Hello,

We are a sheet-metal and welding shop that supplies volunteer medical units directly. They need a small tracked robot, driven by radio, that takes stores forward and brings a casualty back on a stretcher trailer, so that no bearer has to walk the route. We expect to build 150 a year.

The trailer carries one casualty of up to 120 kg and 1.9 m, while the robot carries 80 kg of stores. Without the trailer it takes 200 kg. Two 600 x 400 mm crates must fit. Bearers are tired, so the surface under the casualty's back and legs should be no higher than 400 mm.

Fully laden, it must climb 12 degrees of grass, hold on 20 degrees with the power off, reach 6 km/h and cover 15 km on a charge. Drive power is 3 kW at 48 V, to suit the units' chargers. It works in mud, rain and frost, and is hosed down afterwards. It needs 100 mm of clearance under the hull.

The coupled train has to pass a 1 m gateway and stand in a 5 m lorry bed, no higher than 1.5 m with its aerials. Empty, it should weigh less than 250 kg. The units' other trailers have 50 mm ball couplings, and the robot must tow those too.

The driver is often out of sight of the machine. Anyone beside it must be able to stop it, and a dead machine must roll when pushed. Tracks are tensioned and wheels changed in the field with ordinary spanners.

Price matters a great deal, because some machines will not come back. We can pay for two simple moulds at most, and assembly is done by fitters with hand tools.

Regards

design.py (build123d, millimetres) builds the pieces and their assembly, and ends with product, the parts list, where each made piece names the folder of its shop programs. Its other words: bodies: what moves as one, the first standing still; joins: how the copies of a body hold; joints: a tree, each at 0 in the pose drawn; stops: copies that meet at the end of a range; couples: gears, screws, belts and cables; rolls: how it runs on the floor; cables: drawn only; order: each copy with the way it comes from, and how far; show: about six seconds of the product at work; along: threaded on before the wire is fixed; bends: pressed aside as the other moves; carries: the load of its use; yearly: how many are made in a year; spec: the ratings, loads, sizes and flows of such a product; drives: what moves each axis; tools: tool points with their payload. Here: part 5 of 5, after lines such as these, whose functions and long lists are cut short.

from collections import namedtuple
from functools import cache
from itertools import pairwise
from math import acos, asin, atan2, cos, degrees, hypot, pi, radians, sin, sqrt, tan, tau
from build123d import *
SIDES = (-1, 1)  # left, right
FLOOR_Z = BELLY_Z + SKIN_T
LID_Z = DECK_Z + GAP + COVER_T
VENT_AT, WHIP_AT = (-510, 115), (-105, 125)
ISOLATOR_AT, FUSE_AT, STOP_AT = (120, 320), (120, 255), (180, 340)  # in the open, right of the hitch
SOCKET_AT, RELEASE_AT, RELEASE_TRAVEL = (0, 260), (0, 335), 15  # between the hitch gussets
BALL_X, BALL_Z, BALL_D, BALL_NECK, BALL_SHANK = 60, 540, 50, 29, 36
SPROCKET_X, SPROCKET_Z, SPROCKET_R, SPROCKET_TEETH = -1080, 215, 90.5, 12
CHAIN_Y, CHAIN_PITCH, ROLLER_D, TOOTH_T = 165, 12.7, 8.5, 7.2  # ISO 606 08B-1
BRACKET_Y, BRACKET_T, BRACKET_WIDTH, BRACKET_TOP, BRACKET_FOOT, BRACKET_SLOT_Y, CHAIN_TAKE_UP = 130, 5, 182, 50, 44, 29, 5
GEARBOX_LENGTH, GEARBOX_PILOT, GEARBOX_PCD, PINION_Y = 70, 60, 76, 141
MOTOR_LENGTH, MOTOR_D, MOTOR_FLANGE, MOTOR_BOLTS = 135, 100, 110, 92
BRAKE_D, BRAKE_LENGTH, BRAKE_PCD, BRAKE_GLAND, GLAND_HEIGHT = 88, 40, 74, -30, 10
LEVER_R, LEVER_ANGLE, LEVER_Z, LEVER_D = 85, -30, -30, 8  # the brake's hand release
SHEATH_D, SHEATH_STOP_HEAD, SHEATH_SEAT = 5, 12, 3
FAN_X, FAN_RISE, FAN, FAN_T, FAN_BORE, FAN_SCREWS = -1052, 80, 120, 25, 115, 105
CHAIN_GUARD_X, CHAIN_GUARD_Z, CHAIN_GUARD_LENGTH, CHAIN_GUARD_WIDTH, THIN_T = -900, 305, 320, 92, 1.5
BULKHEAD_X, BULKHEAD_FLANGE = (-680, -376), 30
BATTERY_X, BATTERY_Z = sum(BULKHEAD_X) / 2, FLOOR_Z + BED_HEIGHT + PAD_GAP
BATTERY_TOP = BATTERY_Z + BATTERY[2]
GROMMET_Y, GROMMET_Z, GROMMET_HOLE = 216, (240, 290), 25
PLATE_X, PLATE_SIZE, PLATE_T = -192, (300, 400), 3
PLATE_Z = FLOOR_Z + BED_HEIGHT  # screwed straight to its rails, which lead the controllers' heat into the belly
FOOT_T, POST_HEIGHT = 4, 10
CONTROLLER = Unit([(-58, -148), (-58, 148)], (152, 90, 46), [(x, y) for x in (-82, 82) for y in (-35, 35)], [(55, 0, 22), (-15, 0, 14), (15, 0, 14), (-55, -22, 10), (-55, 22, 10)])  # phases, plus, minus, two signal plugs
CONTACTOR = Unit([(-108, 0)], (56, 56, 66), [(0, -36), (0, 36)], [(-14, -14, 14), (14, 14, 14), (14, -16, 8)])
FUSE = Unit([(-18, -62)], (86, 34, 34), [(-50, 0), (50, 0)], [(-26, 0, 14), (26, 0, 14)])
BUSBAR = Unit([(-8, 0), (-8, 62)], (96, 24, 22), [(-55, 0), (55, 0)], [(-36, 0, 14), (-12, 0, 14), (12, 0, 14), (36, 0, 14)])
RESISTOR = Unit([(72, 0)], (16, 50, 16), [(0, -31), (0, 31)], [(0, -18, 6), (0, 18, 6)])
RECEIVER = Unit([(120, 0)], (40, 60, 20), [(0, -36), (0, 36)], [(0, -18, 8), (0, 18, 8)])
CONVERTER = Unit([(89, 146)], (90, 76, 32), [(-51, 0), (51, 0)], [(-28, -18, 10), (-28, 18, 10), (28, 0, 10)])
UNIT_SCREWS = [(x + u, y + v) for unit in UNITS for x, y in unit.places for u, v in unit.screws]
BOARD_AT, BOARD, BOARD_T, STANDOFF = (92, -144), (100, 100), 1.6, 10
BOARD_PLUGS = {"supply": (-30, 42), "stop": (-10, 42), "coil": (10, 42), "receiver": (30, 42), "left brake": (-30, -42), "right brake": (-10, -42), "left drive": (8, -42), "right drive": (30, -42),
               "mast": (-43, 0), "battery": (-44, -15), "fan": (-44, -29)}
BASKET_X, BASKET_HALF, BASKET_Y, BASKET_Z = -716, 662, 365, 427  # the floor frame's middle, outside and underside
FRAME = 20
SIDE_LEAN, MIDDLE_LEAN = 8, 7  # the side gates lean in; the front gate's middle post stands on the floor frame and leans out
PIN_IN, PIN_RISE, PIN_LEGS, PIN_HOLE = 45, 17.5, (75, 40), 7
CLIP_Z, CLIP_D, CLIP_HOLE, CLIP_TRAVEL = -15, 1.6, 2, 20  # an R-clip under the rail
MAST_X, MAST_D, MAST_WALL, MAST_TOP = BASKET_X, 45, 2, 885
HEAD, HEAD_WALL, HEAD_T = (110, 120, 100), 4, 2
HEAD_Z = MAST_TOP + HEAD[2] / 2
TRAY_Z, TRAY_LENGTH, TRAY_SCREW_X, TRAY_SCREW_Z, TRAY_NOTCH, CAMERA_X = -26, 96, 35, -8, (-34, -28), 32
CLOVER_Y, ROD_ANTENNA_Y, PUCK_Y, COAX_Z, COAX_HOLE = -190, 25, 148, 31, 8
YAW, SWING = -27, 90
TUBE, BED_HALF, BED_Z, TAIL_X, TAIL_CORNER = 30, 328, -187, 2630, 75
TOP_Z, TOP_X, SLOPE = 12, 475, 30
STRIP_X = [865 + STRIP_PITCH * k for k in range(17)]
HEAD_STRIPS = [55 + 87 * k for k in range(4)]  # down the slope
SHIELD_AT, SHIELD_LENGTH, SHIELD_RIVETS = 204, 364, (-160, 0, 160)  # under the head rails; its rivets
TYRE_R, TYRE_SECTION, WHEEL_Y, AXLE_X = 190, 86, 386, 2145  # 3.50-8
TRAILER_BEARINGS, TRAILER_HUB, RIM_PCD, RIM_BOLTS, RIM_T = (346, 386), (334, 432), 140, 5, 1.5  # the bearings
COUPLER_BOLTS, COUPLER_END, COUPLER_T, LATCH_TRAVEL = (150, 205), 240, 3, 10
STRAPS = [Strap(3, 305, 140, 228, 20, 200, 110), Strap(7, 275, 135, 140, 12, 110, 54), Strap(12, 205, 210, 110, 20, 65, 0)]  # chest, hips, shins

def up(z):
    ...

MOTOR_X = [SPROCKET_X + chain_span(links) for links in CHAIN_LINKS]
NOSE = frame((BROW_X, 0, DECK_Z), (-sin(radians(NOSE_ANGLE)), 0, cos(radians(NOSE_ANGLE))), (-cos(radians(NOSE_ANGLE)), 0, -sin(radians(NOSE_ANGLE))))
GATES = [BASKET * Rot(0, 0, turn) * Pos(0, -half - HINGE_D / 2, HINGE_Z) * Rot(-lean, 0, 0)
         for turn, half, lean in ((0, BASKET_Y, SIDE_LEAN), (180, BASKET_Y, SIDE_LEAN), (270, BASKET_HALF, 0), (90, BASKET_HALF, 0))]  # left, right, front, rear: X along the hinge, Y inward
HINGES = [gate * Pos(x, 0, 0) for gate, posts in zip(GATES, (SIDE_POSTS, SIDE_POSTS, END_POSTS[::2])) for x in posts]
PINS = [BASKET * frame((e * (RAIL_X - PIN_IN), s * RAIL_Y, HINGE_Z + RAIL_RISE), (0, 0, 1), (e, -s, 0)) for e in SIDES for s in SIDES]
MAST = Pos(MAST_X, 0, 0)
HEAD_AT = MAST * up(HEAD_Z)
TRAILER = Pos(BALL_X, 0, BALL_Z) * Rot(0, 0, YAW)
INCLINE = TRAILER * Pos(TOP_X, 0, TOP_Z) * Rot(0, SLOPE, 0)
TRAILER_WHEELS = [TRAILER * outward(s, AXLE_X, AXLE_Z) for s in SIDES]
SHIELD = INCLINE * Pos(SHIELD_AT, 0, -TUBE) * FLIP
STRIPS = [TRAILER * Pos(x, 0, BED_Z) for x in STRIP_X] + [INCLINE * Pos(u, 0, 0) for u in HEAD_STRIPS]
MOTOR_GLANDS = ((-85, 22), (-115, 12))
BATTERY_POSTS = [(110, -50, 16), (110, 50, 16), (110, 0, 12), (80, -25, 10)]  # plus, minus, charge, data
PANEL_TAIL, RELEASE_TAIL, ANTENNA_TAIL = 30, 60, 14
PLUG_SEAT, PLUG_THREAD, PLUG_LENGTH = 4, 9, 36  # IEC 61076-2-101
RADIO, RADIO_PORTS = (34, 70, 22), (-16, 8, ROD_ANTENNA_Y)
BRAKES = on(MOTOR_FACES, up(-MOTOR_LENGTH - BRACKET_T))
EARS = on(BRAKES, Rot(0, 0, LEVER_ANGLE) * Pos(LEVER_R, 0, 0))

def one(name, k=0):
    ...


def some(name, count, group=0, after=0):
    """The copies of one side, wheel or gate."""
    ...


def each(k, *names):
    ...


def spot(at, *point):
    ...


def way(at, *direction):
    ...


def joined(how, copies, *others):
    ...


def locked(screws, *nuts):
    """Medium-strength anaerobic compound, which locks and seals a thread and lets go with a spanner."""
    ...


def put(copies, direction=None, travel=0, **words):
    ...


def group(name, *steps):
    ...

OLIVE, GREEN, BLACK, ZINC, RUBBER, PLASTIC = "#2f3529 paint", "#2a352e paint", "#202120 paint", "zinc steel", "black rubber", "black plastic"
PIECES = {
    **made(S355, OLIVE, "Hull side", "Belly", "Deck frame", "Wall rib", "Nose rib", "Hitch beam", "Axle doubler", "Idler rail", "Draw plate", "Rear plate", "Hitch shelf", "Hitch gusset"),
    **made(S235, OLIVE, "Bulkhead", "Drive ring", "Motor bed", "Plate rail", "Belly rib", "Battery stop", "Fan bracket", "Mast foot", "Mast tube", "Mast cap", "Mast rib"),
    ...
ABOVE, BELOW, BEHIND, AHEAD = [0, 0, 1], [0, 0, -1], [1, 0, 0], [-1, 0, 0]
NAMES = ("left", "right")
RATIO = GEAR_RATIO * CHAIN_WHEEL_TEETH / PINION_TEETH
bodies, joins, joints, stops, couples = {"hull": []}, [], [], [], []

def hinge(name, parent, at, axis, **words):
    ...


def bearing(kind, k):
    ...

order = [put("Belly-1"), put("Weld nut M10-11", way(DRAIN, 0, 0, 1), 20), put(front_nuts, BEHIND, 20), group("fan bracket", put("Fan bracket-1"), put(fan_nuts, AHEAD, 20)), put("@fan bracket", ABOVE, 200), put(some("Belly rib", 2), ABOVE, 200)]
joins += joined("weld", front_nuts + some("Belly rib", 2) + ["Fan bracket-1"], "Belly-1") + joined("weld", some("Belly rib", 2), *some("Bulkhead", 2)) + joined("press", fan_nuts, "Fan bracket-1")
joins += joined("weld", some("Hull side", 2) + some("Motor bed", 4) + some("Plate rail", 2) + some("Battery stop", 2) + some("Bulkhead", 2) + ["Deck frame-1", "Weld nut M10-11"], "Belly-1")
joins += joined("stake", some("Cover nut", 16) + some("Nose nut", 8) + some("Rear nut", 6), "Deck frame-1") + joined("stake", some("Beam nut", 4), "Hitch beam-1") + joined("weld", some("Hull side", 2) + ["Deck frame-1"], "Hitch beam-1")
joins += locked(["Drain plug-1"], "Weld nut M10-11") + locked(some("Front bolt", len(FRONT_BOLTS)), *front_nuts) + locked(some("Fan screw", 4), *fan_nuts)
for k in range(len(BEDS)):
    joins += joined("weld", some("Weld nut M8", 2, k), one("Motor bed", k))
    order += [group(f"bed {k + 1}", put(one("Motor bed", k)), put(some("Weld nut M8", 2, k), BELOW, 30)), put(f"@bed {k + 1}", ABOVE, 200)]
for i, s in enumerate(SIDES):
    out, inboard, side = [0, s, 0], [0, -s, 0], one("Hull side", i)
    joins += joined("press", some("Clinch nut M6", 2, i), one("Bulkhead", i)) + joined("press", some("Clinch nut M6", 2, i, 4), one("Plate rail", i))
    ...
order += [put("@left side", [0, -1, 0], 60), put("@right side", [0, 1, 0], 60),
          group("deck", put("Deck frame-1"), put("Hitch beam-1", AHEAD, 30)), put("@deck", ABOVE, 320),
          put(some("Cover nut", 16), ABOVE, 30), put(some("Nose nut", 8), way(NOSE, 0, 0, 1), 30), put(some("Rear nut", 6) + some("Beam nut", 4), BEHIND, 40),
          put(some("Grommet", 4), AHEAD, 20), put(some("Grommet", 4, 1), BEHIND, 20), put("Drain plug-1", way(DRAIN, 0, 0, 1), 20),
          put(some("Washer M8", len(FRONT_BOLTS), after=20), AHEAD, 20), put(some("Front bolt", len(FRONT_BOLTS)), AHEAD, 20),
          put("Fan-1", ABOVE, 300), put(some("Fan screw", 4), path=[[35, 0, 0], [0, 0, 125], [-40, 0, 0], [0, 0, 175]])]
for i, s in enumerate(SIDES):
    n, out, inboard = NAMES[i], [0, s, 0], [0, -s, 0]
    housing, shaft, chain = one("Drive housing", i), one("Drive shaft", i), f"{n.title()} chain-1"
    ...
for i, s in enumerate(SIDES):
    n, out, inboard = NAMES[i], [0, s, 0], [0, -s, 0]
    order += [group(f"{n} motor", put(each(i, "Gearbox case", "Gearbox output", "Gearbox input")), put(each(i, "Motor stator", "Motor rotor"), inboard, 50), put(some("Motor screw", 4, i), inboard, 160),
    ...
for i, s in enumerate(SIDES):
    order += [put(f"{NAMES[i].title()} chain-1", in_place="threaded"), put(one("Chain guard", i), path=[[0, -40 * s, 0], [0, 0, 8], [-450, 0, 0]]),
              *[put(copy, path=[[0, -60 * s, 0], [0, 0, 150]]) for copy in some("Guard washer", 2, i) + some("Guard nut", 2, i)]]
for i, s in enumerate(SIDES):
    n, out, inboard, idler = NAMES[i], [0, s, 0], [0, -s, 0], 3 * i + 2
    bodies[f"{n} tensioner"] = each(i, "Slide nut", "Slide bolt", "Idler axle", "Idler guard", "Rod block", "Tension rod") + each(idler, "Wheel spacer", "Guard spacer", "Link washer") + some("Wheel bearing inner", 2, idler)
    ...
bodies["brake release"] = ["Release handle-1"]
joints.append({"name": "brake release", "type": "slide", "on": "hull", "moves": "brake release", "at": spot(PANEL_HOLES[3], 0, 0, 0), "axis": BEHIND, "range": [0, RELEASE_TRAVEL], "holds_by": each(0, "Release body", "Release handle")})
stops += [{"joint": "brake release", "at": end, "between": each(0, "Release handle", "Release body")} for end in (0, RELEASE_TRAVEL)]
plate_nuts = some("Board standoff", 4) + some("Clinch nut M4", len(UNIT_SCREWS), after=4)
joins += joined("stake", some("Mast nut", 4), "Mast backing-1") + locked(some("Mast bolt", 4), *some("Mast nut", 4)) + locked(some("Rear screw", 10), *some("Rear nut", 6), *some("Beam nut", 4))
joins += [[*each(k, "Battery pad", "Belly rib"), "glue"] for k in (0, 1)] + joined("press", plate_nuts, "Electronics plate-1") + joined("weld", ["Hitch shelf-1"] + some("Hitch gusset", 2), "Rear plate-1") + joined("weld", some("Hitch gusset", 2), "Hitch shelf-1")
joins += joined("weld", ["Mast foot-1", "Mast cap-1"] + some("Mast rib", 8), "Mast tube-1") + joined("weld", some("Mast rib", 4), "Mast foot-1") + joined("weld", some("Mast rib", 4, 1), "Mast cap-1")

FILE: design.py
order += [group("electronics", put("Electronics plate-1"), put(plate_nuts, BELOW, 20), put(some("Motor controller", 2) + some("Busbar", 2) + each(0, "Contactor", "Fuse", "Precharge resistor", "Receiver", "Converter"), ABOVE, 30),
                put(some("Unit screw", len(UNIT_SCREWS)), ABOVE, 90), put("Control board-1", ABOVE, 80), put(some("Screw M3", 4), ABOVE, 80)),
          put("@electronics", path=[[0, 0, 20], [-3, 0, 0], [0, 0, 205], [-12, 0, 0], [0, 0, 100]]), put(some("Screw M6", 4, 1), ABOVE, 290),
          group("rear plate", put("Rear plate-1"), put("Hitch shelf-1", BEHIND, 30), put(some("Hitch gusset", 2), BEHIND, 120), put(some("Panel seal", 5), BEHIND, 150),
                put(each(0, "Isolator", "Small fuse", "Charge socket", "Stop button"), BEHIND, 150), put(each(0, "Release body", "Release handle"), BEHIND, 180), put(some("Panel nut", 5), AHEAD, 70)),
          put("Rear gasket-1", BEHIND, 20), put("@rear plate", BEHIND, 50), put(some("Rear screw", 10), BEHIND, 140),
          group("ball", put("Hitch hat-1"), put("Tow ball-1", ABOVE, 50), put("Ball washer-1", BELOW, 80), put("Ball nut-1", BELOW, 80)),
          put(some("Battery pad", 2), ABOVE, 320), put("Battery-1", ABOVE, 320), put(some("Battery strap", 2), ABOVE, 100), put(some("Screw M6", 4), ABOVE, 110),
          put("Nose gasket-1", way(NOSE, 0, 0, 1), 100), put("Nose plate-1", way(NOSE, 0, 0, 1), 100), put(some("Nose screw", 8), way(NOSE, 0, 0, 1), 100),
          group("mast", put("Mast foot-1"), put("Mast tube-1", ABOVE, 20), put("Mast cap-1", ABOVE, 20),
                *[put(one("Mast rib", k), way(Rot(0, 0, 90 * k if k < 4 else 45 - 90 * k), 1, 0, 0), 80) for k in range(8)]),
          group("lid", put("Lid-1"), put(some("Antenna seal", 2) + ["Antenna seal-6"], ABOVE, 10), put(each(0, "Mast socket", "Vent", "Whip antenna"), ABOVE, 50), put(some("Antenna nut", 2) + ["Antenna nut-6"], BELOW, 50), put("Mast backing-1", BELOW, 50),
                put(some("Mast nut", 4), ABOVE, 170), put("Lead plug-1", ABOVE, 170), put("@mast", ABOVE, 170), *[put(copy, ABOVE, 80) for copy in some("Mast bolt", 4)]),  # the coiled lead is plugged in first, and drawn up the tube
          put("Lid gasket-1", ABOVE, 160), put("@lid", ABOVE, 200), put(some("Cover screw", 16), ABOVE, 60)]


# ---- basket
def plugged(top_rail):
    kind, k = top_rail.split()[0], int(top_rail[-1]) - 1
    return [put(one(f"{kind} plug", 2 * k + i), way(GATES[k + 2 * (kind == "End")], s, 0, 0), 20) for i, s in enumerate(SIDES)]


joins += locked(some("Beam bolt", 10), *some("Weld nut M10", 10))
frame_sides, frame_ends, beams, rear_posts = some("Frame side", 2), some("Frame end", 2), each(0, "Left beam", "Right beam"), some("Rear post", 3)
joins += joined("weld", frame_ends + some("Deck slat", 6), *frame_sides) + joined("weld", some("Deck slat", 6) + frame_ends, *beams)
joins += joined("weld", rear_posts, "Frame end-2", "End rail-2", "End loop-2")
order += [group("basket", put(frame_sides), put(frame_ends + some("Deck slat", 6), ABOVE, 40), put(beams, BELOW, 40), put(some("Hinge boss", len(HINGES)), ABOVE, 40), put(rear_posts, BEHIND, 30), put("End rail-2", ABOVE, 30), put("End loop-2", AHEAD, 40), *plugged("End rail-2")),
          put("@basket", ABOVE, 600)]
for i, s in enumerate(SIDES):
    order += [put(some("Heavy washer", 5, i), [0, s, 0], 200), put(some("Beam bolt", 5, i), [0, s, 0], 220)]
for g, (name, tube, top, loop, pin) in enumerate((("left gate", "Frame side-1", "Side rail-1", "Side loop-1", 0), ("right gate", "Frame side-2", "Side rail-2", "Side loop-2", 1), ("front gate", "Frame end-1", "End rail-1", "End loop-1", 0))):
    at, (hinged, leaning, flat) = GATES[g], (some("Gate post", 3, g), [], 90 + SIDE_LEAN) if g < 2 else (some("Front post", 2), ["Middle post-1"], 90)
    posts, (bosses, sleeves, bolts, nuts) = hinged + leaning, [some(f"Hinge {piece}", len(hinged), after=3 * g) for piece in ("boss", "sleeve", "bolt", "nut")]
    bodies[name] = posts + [top, loop] + sleeves + bolts + nuts
    joins += joined("weld", posts, top, loop) + joined("weld", bosses, tube)
    hinge(name, "hull", at, way(at, 1, 0, 0), range=[0, flat], holds_by=[one("Corner pin", pin), top])
    stops += [{"joint": name, "at": angle, "between": [hinged[1], tube]} for angle in (0, flat)]
    order += [put(sleeves, way(at, 1, 0, 0), 55), group(name, put(top), *plugged(top), put(posts, way(at, 0, 0, -1), 30), put(loop, way(at, 0, 1, 0), 40)),
              put(f"@{name}", way(at, 0, -1, 0), 60), put(bolts, way(at, 1, 0, 0), 70), put(nuts, way(at, -1, 0, 0), 20)]
for g, at in enumerate(GATES):
    kind = ("Side", "End")[g // 2]
    plugs = some(f"{kind} plug", 2, g % 2)
    bodies[("left gate", "right gate", "front gate", "hull")[g]] += plugs
    joins += joined("press", plugs, one(f"{kind} rail", g % 2))
for k, at in enumerate(PINS):
    name, clip = f"corner pin {k + 1}", f"pin clip {k + 1}"
    bodies[name], bodies[clip] = [one("Corner pin", k)], [one("Pin clip", k)]
    joints.append({"name": name, "type": "slide", "on": "hull", "moves": name, "at": spot(at, 0, 0, 0), "axis": ABOVE, "range": [0, PIN_LEGS[0]], "loose": True, "after": {clip: CLIP_TRAVEL}})
    joints.append({"name": clip, "type": "slide", "on": name, "moves": clip, "at": spot(at, 0, 0, CLIP_Z), "axis": way(at, 0, 1, 0), "range": [0, CLIP_TRAVEL], "comes_out": True, "holds_by": each(k, "Pin clip", "Corner pin")})
order += [put(some("Corner pin", 4), ABOVE, 90), *[put(one("Pin clip", k), way(at, 0, 1, 0), 30) for k, at in enumerate(PINS)]]

# ---- mast head: not sealed; it drains at its covers. The coiled lead stretches out of the tube, and is plugged in before the head is set down
joins += joined("press", some("Clinch nut M5", 8), "Head box-1") + joined("weld", ["Cross plate-1"], "Head box-1") + locked(some("Head bolt", 4) + some("Cross screw", 4), *some("Clinch nut M5", 8))
joins += joined("press", some("Clinch nut M4", 4), "Camera tray-1") + joined("snap", some("Lead grommet", 2), "Head box-1") + [[*each(k, "Head window", "Head cover"), "glue"] for k in (0, 1)]
order += [group("cameras", put("Camera tray-1"), put(some("Clinch nut M4", 2), [0, 1, 0], 20), put(some("Clinch nut M4", 2, 1), [0, -1, 0], 20), put(some("Camera", 2) + ["Radio-1"], ABOVE, 50), put(some("Screw M3", 6, after=4), BELOW, 20)),
          group("front cover", put("Head cover-1"), put(some("Head spacer", 4) + ["Head window-1"], BEHIND, 20), put(some("Head screw", 4), AHEAD, 20)),
          group("rear cover", put("Head cover-2"), put("Head window-2", AHEAD, 20)),
          group("head", put("Head box-1"), *[put(some("Clinch nut M5", 4, k), path=[[0, 0, -10 * s], [HEAD[0], 0, 0]]) for k, s in enumerate(SIDES)], put("Cross plate-1", ABOVE, 30),
                put("Antenna seal-7", BELOW, 10), put("Head socket-1", BELOW, 30), put("Antenna nut-7", path=[[0, 0, 20], [HEAD[0], 0, 0]]), put("Lead plug-2", BELOW, 20),
                *[put(one("Lead grommet", i), [0, s, 0], 20) for i, s in enumerate(SIDES)], put(some("Antenna seal", 3, after=2), ABOVE, 10), put(some("Cross screw", 4) + each(0, "Cloverleaf antenna", "Puck antenna", "Rod antenna"), ABOVE, 30), put(some("Antenna nut", 3, after=2), BELOW, 20),
                put("@cameras", BEHIND, 120), put(some("Head screw", 2, after=8), [0, -1, 0], 20), put(some("Head screw", 2, after=10), [0, 1, 0], 20), put("@front cover", AHEAD, 130), put("@rear cover", BEHIND, 20), put(some("Head screw", 4, 1), BEHIND, 20)),
          put("@head", ABOVE, 60), *[put(copy, BELOW, 70) for copy in some("Head bolt", 4)]]

# ---- trailer
ALONG, ACROSS = way(TRAILER, 1, 0, 0), [way(TRAILER, 0, s, 0) for s in SIDES]
bed_rails, cross_tubes, straps = each(0, "Left bed rail", "Right bed rail"), each(0, "Cross tube", "Cranked tube"), each(0, "Chest strap", "Hip strap", "Shin strap")
TRAILER_COUNTS = {"Coupler": 1, "Coupler bolt": 2, "Coupler nut": 2, "Drawbar": 1, "Crush sleeve": 2, "Top tube": 1, "Head rail": 2, "Cross tube": 1, "Corner tube": 2, "Tail tube": 1, "Handle post": 4, "Handle brace": 4,
                  "Handle bar": 2, "Mudguard stub": 4, "Mudguard": 2, "Axle hanger": 2, "Axle tube": 1, "Spindle": 2, "Top cap": 2, "Stub plug": 4, "Cross plug": 4, "Drawbar plug": 1, "Handle plug": 4,
                  "Cranked tube": 1, "Spreader leg": 2, "Spreader bar": 1, "Axle gusset": 2, "Drawbar gusset": 2, "Rail doubler": 2,
                  "Bed strip": len(STRIP_X), "Head strip": len(HEAD_STRIPS), "Bed keeper": 2 * len(STRIP_X), "Head keeper": 2 * len(HEAD_STRIPS), "Head shield": 1, "Strip rivet": 2 * len(STRIPS), "Shield rivet": 2 * len(SHIELD_RIVETS), "Trailer bearing inner": 4, "Trailer spacer": 2, "Spindle washer": 2}
bodies["trailer"] = [copy for name, count in TRAILER_COUNTS.items() for copy in some(name, count)] + bed_rails + straps + some("Axle nut", 2, after=4)
joints.append({"name": "hitch", "type": "ball", "on": "hull", "moves": "trailer", "at": [BALL_X, 0, BALL_Z], "axis": ABOVE, "range": {"turn": [-SWING - YAW, SWING - YAW], "tilt": [-20, 20], "lean": [-25, 25]}})
bodies["latch"] = ["Coupler latch-1"]
joints.append({"name": "latch", "type": "slide", "on": "trailer", "moves": "latch", "at": spot(TRAILER, 72, 0, TOP_Z), "axis": ALONG, "range": [0, LATCH_TRAVEL], "holds_by": each(0, "Coupler", "Coupler latch")})
stops += [{"joint": "latch", "at": end, "between": each(0, "Coupler latch", "Coupler")} for end in (0, LATCH_TRAVEL)]
joins += joined("weld", some("Crush sleeve", 2) + ["Top tube-1"], "Drawbar-1") + joined("weld", some("Axle hanger", 2) + some("Spindle", 2), "Axle tube-1") + joined("press", ["Drawbar plug-1"], "Drawbar-1")
joins += joined("weld", some("Drawbar gusset", 2), "Drawbar-1", "Top tube-1") + joined("weld", some("Axle gusset", 2), "Axle tube-1") + joined("weld", some("Spreader leg", 2), "Spreader bar-1")
joins += [[strap, one("Bed strip", size.strip), "sew"] for strap, size in zip(straps, STRAPS)]
steps = [put(cross_tubes), put(bed_rails, ABOVE, 40), put(some("Rail doubler", 2), BELOW, 40), put(some("Head rail", 2), ABOVE, 60), put("Top tube-1", ABOVE, 60), put("Drawbar-1", way(TRAILER, -1, 0, 0), 60), put(some("Crush sleeve", 2), ACROSS[0], 60), put(some("Corner tube", 2), ABOVE, 50), put("Tail tube-1", ABOVE, 50),
         group("axle", put("Axle tube-1"), *[put(one(name, i), ACROSS[i], 60) for name in ("Axle hanger", "Spindle") for i in (0, 1)], put(some("Axle gusset", 2), ABOVE, 150)), put("@axle", BELOW, 80),
         group("spreader", put("Spreader bar-1"), *[put(one("Spreader leg", i), ACROSS[i], 40) for i in (0, 1)]), put("@spreader", BELOW, 60), put(some("Drawbar gusset", 2), ABOVE, 40)]
late = [put("Drawbar plug-1", way(TRAILER, -1, 0, 0), 30), put(some("Handle plug", 4), BELOW, 30)]
for i, out in enumerate(ACROSS):
    name, hub, rail_copy, inboard = f"{NAMES[i]} trailer wheel", one("Trailer hub", i), bed_rails[i], ACROSS[1 - i]
    bodies[name] = each(i, "Trailer hub", "Trailer circlip", "Trailer seal", "Hub cap", "Rim half", "Trailer tyre") + some("Trailer bearing outer", 2, i) + some("Rim bolt", RIM_BOLTS, i) + some("Rim nut", RIM_BOLTS, i)
    hinge(name, "trailer", TRAILER_WHEELS[i] * up(WHEEL_Y), ACROSS[0])
    joins += joined("weld", cross_tubes + some("Handle post", 2, i) + some("Mudguard stub", 2, i) + each(i, "Head rail", "Corner tube", "Axle hanger", "Spreader leg"), rail_copy)
    joins += joined("weld", each(i, "Rail doubler"), rail_copy, *cross_tubes)
    joins += [[one("Head rail", i), "Top tube-1", "weld"], [one("Corner tube", i), "Tail tube-1", "weld"], [one("Top cap", i), "Top tube-1", "weld"], [*each(i, "Axle gusset", "Axle hanger"), "weld"]]
    rivets = some("Strip rivet", 2 * len(STRIPS))[i::2]
    joins += joined("stake", rivets[:len(STRIP_X)], rail_copy) + joined("stake", rivets[len(STRIP_X):] + some("Shield rivet", 2 * len(SHIELD_RIVETS))[1 - i::2], one("Head rail", i))  # set by their mandrels
    joins += joined("weld", some("Handle brace", 2, i), one("Handle bar", i)) + joined("weld", some("Mudguard stub", 2, i), one("Mudguard", i)) + joined("press", some("Cross plug", 2, i), cross_tubes[i])
    joins += [[*each(k, a, b), how] for k in (2 * i, 2 * i + 1) for a, b, how in (("Handle brace", "Handle post", "weld"), ("Stub plug", "Mudguard stub", "press"), ("Handle plug", "Handle post", "press"))]
    joins += joined("press", some("Trailer bearing outer", 2, i) + each(i, "Hub cap", "Trailer seal"), hub) + joined("snap", [one("Trailer circlip", i)], hub) + joined("press", some("Trailer bearing inner", 2, i), one("Spindle", i))  # a push fit that the axle nut clamps
    steps += [put(some("Handle post", 2, i) + some("Mudguard stub", 2, i) + each(i, "Top cap"), out, 40), put(some("Handle brace", 2, i), out, 40), put(one("Handle bar", i), out, 40), put(one("Mudguard", i), ABOVE, 100)]
    late += [put([one("Cross plug", i), one("Cross plug", i + 2)] + some("Stub plug", 2, i), out, 30),
             group(name, put(hub), put(bearing("Trailer", 2 * i), out, 110), put(one("Trailer spacer", i), out, 100), put(bearing("Trailer", 2 * i + 1), out, 70), put(one("Trailer circlip", i), out, 50),
                   put(one("Trailer seal", i), inboard, 20), put(one("Trailer tyre", i), out, 130), put(one("Rim half", i), out, 90), put(some("Rim bolt", RIM_BOLTS, i), out, 90), put(some("Rim nut", RIM_BOLTS, i), inboard, 60)),
             put(f"@{name}", out, 130), put(one("Spindle washer", i), out, 60), put(one("Axle nut", 4 + i), out, 60), put(one("Hub cap", i), out, 20)]
for kind, count, after, normal in (("Bed", len(STRIP_X), 0, ABOVE), ("Head", len(HEAD_STRIPS), 2 * len(STRIP_X), way(INCLINE, 0, 0, 1))):
    for k, at in enumerate(STRIPS[after // 2:][:count]):
        name, sewn = f"{kind.lower()} strip {k + 1}", [put(strap, ABOVE, 20) for strap, size in zip(straps, STRAPS) if at is STRIPS[size.strip]]
        late += [group(name, put(one(f"{kind} strip", k)), *sewn, put(some(f"{kind} keeper", 2, k), way(at, 1, 0, 0), 80)), put(f"@{name}", normal, 40)]
    late += [put(some("Strip rivet", 2 * count, after=after), normal, 30)]
late += [put("Head shield-1", way(SHIELD, 0, 0, 1), 60), put(some("Shield rivet", 2 * len(SHIELD_RIVETS)), way(SHIELD, 0, 0, 1), 30),
         put(each(0, "Coupler", "Coupler latch"), ABOVE, 60), put(some("Coupler bolt", 2), ACROSS[0], 90), put(some("Coupler nut", 2), ACROSS[1], 40)]
order += [group("trailer", *steps, *late, put("@ball", BELOW, 60, aside={"Coupler latch-1": way(TRAILER, LATCH_TRAVEL, 0, 0)})), put("@trailer", ABOVE, 80),
          *[put(copy, ABOVE, 180) for copy in some("Hat bolt", 4)], put(some("Hat nut", 4), BELOW, 30)]


def cable(d, colour, *corners, bend=4.5):
    """A cable in the hull, laid through corners that are rounded to so many diameters or what fits."""
    points = [Vector(*corner) for corner in corners]
    ways = [(b - a).normalized() for a, b in pairwise(points)]
    through = [(points[0], ways[0])]
    for k, (a, b) in enumerate(pairwise(ways), 1):
        room = min((points[k] - points[j]).length * (0.9 if j in (0, len(ways)) else 0.48) for j in (k - 1, k + 1))
        back = min(room, bend * d * tan(radians(a.get_angle(b)) / 2))
        through += [(points[k] - a * back, a), (points[k] + b * back, b)]
    return {"d": d, "finish": f"{colour} rubber", "through": [["hull", [round(v, 1) for v in point], [round(v, 3) for v in heading]] for point, heading in through + [(points[-1], ways[-1])]]}


def terminal(unit, number, copy=0):
    (x, y), (u, v, _) = unit.places[copy], unit.posts[number]
    return PLATE_X + x + u, y + v, PLATE_Z + PLATE_T + unit.size[2] + POST_HEIGHT


def plug(name):
    return PLATE_X + BOARD_AT[0] + BOARD_PLUGS[name][0], BOARD_AT[1] + BOARD_PLUGS[name][1], PLATE_Z + STANDOFF + BOARD_T


def pole(number):
    return BATTERY_X + BATTERY_POSTS[number][0], BATTERY_POSTS[number][1], BATTERY_TOP + POST_HEIGHT


def arch(a, z, b, *by):
    return a, *[(*point[:2], z) for point in (a, *by, b)], b


def behind_panel(at, run, dy=0, dz=0, tail=PANEL_TAIL):
    """The last straight into a part on the rear plate."""
    return [(-tail - length, at[0] + dy, at[1] + dz) for length in (run, 0)]


def to_panel(start, *part, **words):
    last = behind_panel(*part, **words)
    return start, (*start[:2], last[0][2]), *last

def motor_leads(i):
    s, x, top = SIDES[i], MOTOR_X[i], SPROCKET_Z + MOTOR_D / 2 + GLAND_HEIGHT
    phase, hall = [s * (BRACKET_Y - GEARBOX_LENGTH + z) for z, _ in MOTOR_GLANDS]
    brake = spot(BRAKES[i], BRAKE_D / 2 + GLAND_HEIGHT, 0, BRAKE_GLAND)
    y, (low, high), power, sensor, coil = s * GROMMET_Y, GROMMET_Z, terminal(CONTROLLER, 0, i), terminal(CONTROLLER, 3 + i, i), plug(f"{NAMES[i]} brake")
    across = [(*coil[:2], 350), (-150, 0, 350), (-150, y, 350), (-150, y, low + 4)] if i else [(*coil[:2], low + 4), (-200, y, low + 4)]
    return [cable(11, "orange", power, (*power[:2], high), (-270, y, high), (BULKHEAD_X[0] - 46, y, high), (BULKHEAD_X[0] - 46, s * 90, 335 + 15 * i), (x, phase, 335 + 15 * i), (x, phase, top)),
            cable(5, "grey", sensor, (*sensor[:2], low - 3), (-345, y, low - 3), (BULKHEAD_X[0] - 16, y, low - 3), (BULKHEAD_X[0] - 16, s * 120, 304), (x, hall, 304), (x, hall, top)),
            cable(5, "black", coil, *across, (BULKHEAD_X[0] - 24, y, low + 4), (BULKHEAD_X[0] - 24, s * 130, 320 - 8 * i), (BULKHEAD_X[0] - 24, brake[1], 320 - 8 * i), (*brake[:2], 320 - 8 * i), brake)]


def release_cable(i):
    """The sheath, from the handle to the tail bracket's ear, and the wire on to the brake's lever."""
    s, lever, z = SIDES[i], EARS[i], BATTERY_TOP + 20 + 8 * i
    ear, ahead = spot(lever, 0, 0, BRACKET_T + SHEATH_SEAT), spot(lever, 0, 0, 80)
    return [cable(SHEATH_D, "black", *behind_panel(RELEASE_AT, 40, -3.5 * s, tail=RELEASE_TAIL)[::-1], (-200, 25 - 4 * s, RELEASE_AT[1]), (-320, 25 - 4 * s, z), (BULKHEAD_X[0], 25 - 4 * s, z), (ear[0] + 40, s * 55, z), ahead, ear, bend=10),
            cable(1.5, "grey", ear, spot(lever, 0, 0, LEVER_Z + LEVER_D / 2))]


def mast_lead(r=15, turns=11, straight=50):
    """Coiled between its two plugs."""
    low, high = LID_Z + PLUG_SEAT + PLUG_LENGTH, MAST_TOP - PLUG_SEAT - PLUG_LENGTH
    pitch = (high - low - 2 * straight) / turns
    coil = [MAST * up(low + straight + pitch * k / 4) * Rot(0, 0, 90 * k) * Pos(r, 0, 0) * Rot(-degrees(atan2(tau * r, pitch)), 0, 0) for k in range(4 * turns + 1)]
    return {"d": 5, "finish": RUBBER, "through": [["hull", spot(at, 0, 0, 0), way(at, 0, 0, 1)] for at in (MAST * up(low), *coil, MAST * up(high))]}


RADIO_TOP, TAIL_END, COAX = HEAD_Z + TRAY_Z + HEAD_T + RADIO[2], HEAD_Z + HEAD[2] / 2 + HEAD_T - ANTENNA_TAIL, HEAD_Z + COAX_Z


def arm_lead(start, y):
    s = y / abs(y)
    return [(MAST_X, *point) for point in (*start, (s * 85, COAX), (s * 115, TAIL_END - 18), (y, TAIL_END - 18), (y, TAIL_END))]


# 48 V rail: battery (60 Ah, 160 A peak) - fuse 150 A - isolator - contactor, with the precharge resistor across it - plus busbar - two controllers (60 A peak each) - minus busbar - battery; 25 mm2.
# 12 V rail: converter (10 A; fed from the isolator through the 5 A fuse on the rear plate, as is the precharge resistor) - control board. From the board:
#   stop button and watchdog relay in series - contactor coil (0.3 A) and both brake drivers (1.7 A each to lift, half that to hold), so that either cuts the drives and lets the brakes close;
#   mast cable (1 A) - mast socket - coiled lead - head socket - radio - two cameras and three antennas; the fan (0.4 A) and the controllers' logic (0.1 A each), so that the precharge resistor feeds only their capacitors.
# 5 V rail: the board's regulator (0.3 A) - microcontroller, inertial sensor and handset receiver with its whip. The board's two drive plugs carry speed and direction to the controllers.
# RS-485 joins board, radio, battery and controllers: charge and temperatures go to the driver, the contactor closes once the bus is within 2 V of the pack, and a lost link or an empty pack ramps the drives down before the brakes close.
FAN_TOP = (FAN_X + FAN_T / 2, -40, FLOOR_Z + FAN_RISE + FAN / 2)
cables = [
    cable(10, "red", *arch(pole(0), 400, terminal(FUSE, 0))),
    cable(10, "red", *to_panel(terminal(FUSE, 1), ISOLATOR_AT, 50, -5.5)),
    cable(10, "red", *to_panel(terminal(CONTACTOR, 0), ISOLATOR_AT, 150, 5.5)),
    cable(10, "red", *arch(terminal(CONTACTOR, 1), 280, terminal(BUSBAR, 2))),
    cable(10, "red", *arch(terminal(BUSBAR, 0), 242, terminal(CONTROLLER, 1))),
    cable(10, "red", *arch(terminal(BUSBAR, 1), 256, terminal(CONTROLLER, 1, 1))),
    cable(10, "black", *arch(pole(1), 400, terminal(BUSBAR, 2, 1))),
    cable(10, "black", *arch(terminal(BUSBAR, 1, 1), 300, terminal(CONTROLLER, 2))),
    cable(10, "black", *arch(terminal(BUSBAR, 0, 1), 236, terminal(CONTROLLER, 2, 1))),
    cable(7, "black", pole(2), (*pole(2)[:2], 392), (-130, SOCKET_AT[0] - 15, 392), (-130, SOCKET_AT[0] - 15, SOCKET_AT[1]), *behind_panel(SOCKET_AT, 30)),
    cable(4, "red", *behind_panel(ISOLATOR_AT, 25, 3, -8)[::-1], *behind_panel(FUSE_AT, 25, 3, 6)),
    cable(3, "red", *to_panel(terminal(RESISTOR, 0), FUSE_AT, 25, -3, -5)),
    cable(3, "red", *arch(terminal(BUSBAR, 3), 190, terminal(RESISTOR, 1))),
    cable(4, "red", *to_panel(terminal(CONVERTER, 0), FUSE_AT, 40, 3, -5)),
    cable(4, "black", *arch(terminal(BUSBAR, 3, 1), 210, terminal(CONVERTER, 1))),
    cable(6, "black", *arch(terminal(CONVERTER, 2), 215, plug("supply"))),
    cable(5, "yellow", *to_panel(plug("stop"), STOP_AT, 70)),
    cable(4, "grey", *arch(terminal(CONTACTOR, 2), 266, plug("coil"), (-160, -30))),
    cable(4, "grey", *arch(terminal(RECEIVER, 0), 195, plug("receiver"))),
    cable(5, "grey", *arch(terminal(CONTROLLER, 4), 320, plug("left drive"))),
    cable(5, "grey", *arch(terminal(CONTROLLER, 3, 1), 360, plug("right drive"))),
    cable(4, "grey", *arch(pole(3), 380, plug("battery"))),
    cable(3, "black", plug("fan"), (*plug("fan")[:2], GROMMET_Z[0] - 12), (-200, -GROMMET_Y - 5, GROMMET_Z[0] - 12), (-300, -GROMMET_Y - 5, GROMMET_Z[0]), (BULKHEAD_X[0] - 40, -GROMMET_Y - 5, GROMMET_Z[0]),
          (BULKHEAD_X[0] - 40, -GROMMET_Y - 5, CHAIN_GUARD_Z + 8), (FAN_TOP[0], -CHAIN_Y, CHAIN_GUARD_Z + 8), (*FAN_TOP[:2], CHAIN_GUARD_Z + 8), FAN_TOP),  # along the top of the chain guard
    cable(3, "black", terminal(RECEIVER, 1), (*terminal(RECEIVER, 1)[:2], 270), (-72, 195, 290), (-220, 180, 375), (*WHIP_AT, 375), (*WHIP_AT, LID_Z - ANTENNA_TAIL)),  # its loop lets the lid rise for unplugging
    cable(7, "black", plug("mast"), (*plug("mast")[:2], 368), (-340, -80, 368), (-650, -80, 358), (-650, -10, 358), (-500, -62, 372), (-500, 0, 372), (MAST_X, 0, 372), (MAST_X, 0, LID_Z - ANTENNA_TAIL)),  # likewise
    *motor_leads(0), *motor_leads(1), *release_cable(0), *release_cable(1),
    mast_lead(),
    cable(3, "grey", *[spot(HEAD_AT, *point) for point in ((0, -6, TRAY_Z - 12), (0, TRAY_NOTCH[1], TRAY_Z - 12), (TRAY_NOTCH[0] - 4, TRAY_NOTCH[1], TRAY_Z - 12), (TRAY_NOTCH[0] - 4, TRAY_NOTCH[1], TRAY_Z + 14), (-RADIO[0] / 2, TRAY_NOTCH[1], TRAY_Z + 14))]),
    cable(3, "black", *arm_lead([(RADIO_PORTS[0], RADIO_TOP + 5), (RADIO_PORTS[0], COAX)], CLOVER_Y)),
    cable(3, "black", *arm_lead([(RADIO_PORTS[2], RADIO_TOP + 5), (RADIO_PORTS[2], COAX - 14), (45, COAX)], PUCK_Y)),
    cable(3, "black", *[(MAST_X, *point) for point in ((RADIO_PORTS[1], RADIO_TOP + 5), (RADIO_PORTS[1], RADIO_TOP + 13), (ROD_ANTENNA_Y, TAIL_END - 8), (ROD_ANTENNA_Y, TAIL_END))]),
    *[cable(2, "grey", *arch((MAST_X + s * CAMERA_X, 0, HEAD_Z + TRAY_Z + HEAD_T + 38), HEAD_Z + 28, (MAST_X + s * 10, -28, RADIO_TOP))) for s in SIDES],
]

product = {
    "name": "Tracked casualty evacuation robot with stretcher trailer",
    "yearly": 150,
    "pieces": PIECES,
    "bodies": bodies,
    "joins": joins,
    "joints": joints,
    "stops": stops,
    "couples": couples,
    "bends": [each(k, "Pin clip", "Corner pin") for k in range(len(PINS))],
    # 65 Nm climbs 14 degrees of grass fully laden, at up to 7 km/h; with a weakened field the motors go on to 10.8 km/h at the same power.
    "drives": [{"joint": f"{n} sprocket", "by": each(i, "Motor stator", "Motor rotor"), "rated": 65, "peak": 110, "speed": 4500 * 6 / RATIO, "brake": True} for i, n in enumerate(NAMES)],
    "tools": [{"on": "Deck slat-4", "at": [BASKET_X, 0, BASKET_Z + FRAME], "payload_kg": 80}, {"on": "Bed strip-6", "at": spot(TRAILER, STRIP_X[5], 0, BED_Z), "payload_kg": 120}],
    "rolls": {"along": AHEAD, "wheels": [[f"{n} trailer wheel", one("Trailer tyre", i)] for i, n in enumerate(NAMES)]},
    "cables": cables,
    "order": order,
    "carries": [{"on": some("Bed strip", 14), "newtons": 1200}, {"on": some("Deck slat", 6), "newtons": 2000}],
    "show": [{"move": {"hitch.turn": -YAW, "left sprocket": -150, "right sprocket": 150}, "seconds": 1.5}, {"move": {"roll": 1200, "left sprocket": 570, "right sprocket": 870}, "seconds": 3},
             {"move": {"hitch.turn": -YAW + 40, "left sprocket": 350, "right sprocket": 1090}, "seconds": 1.5}],
    "spec": {"grams": 185000, "volts": 48, "watts": 3000},
}
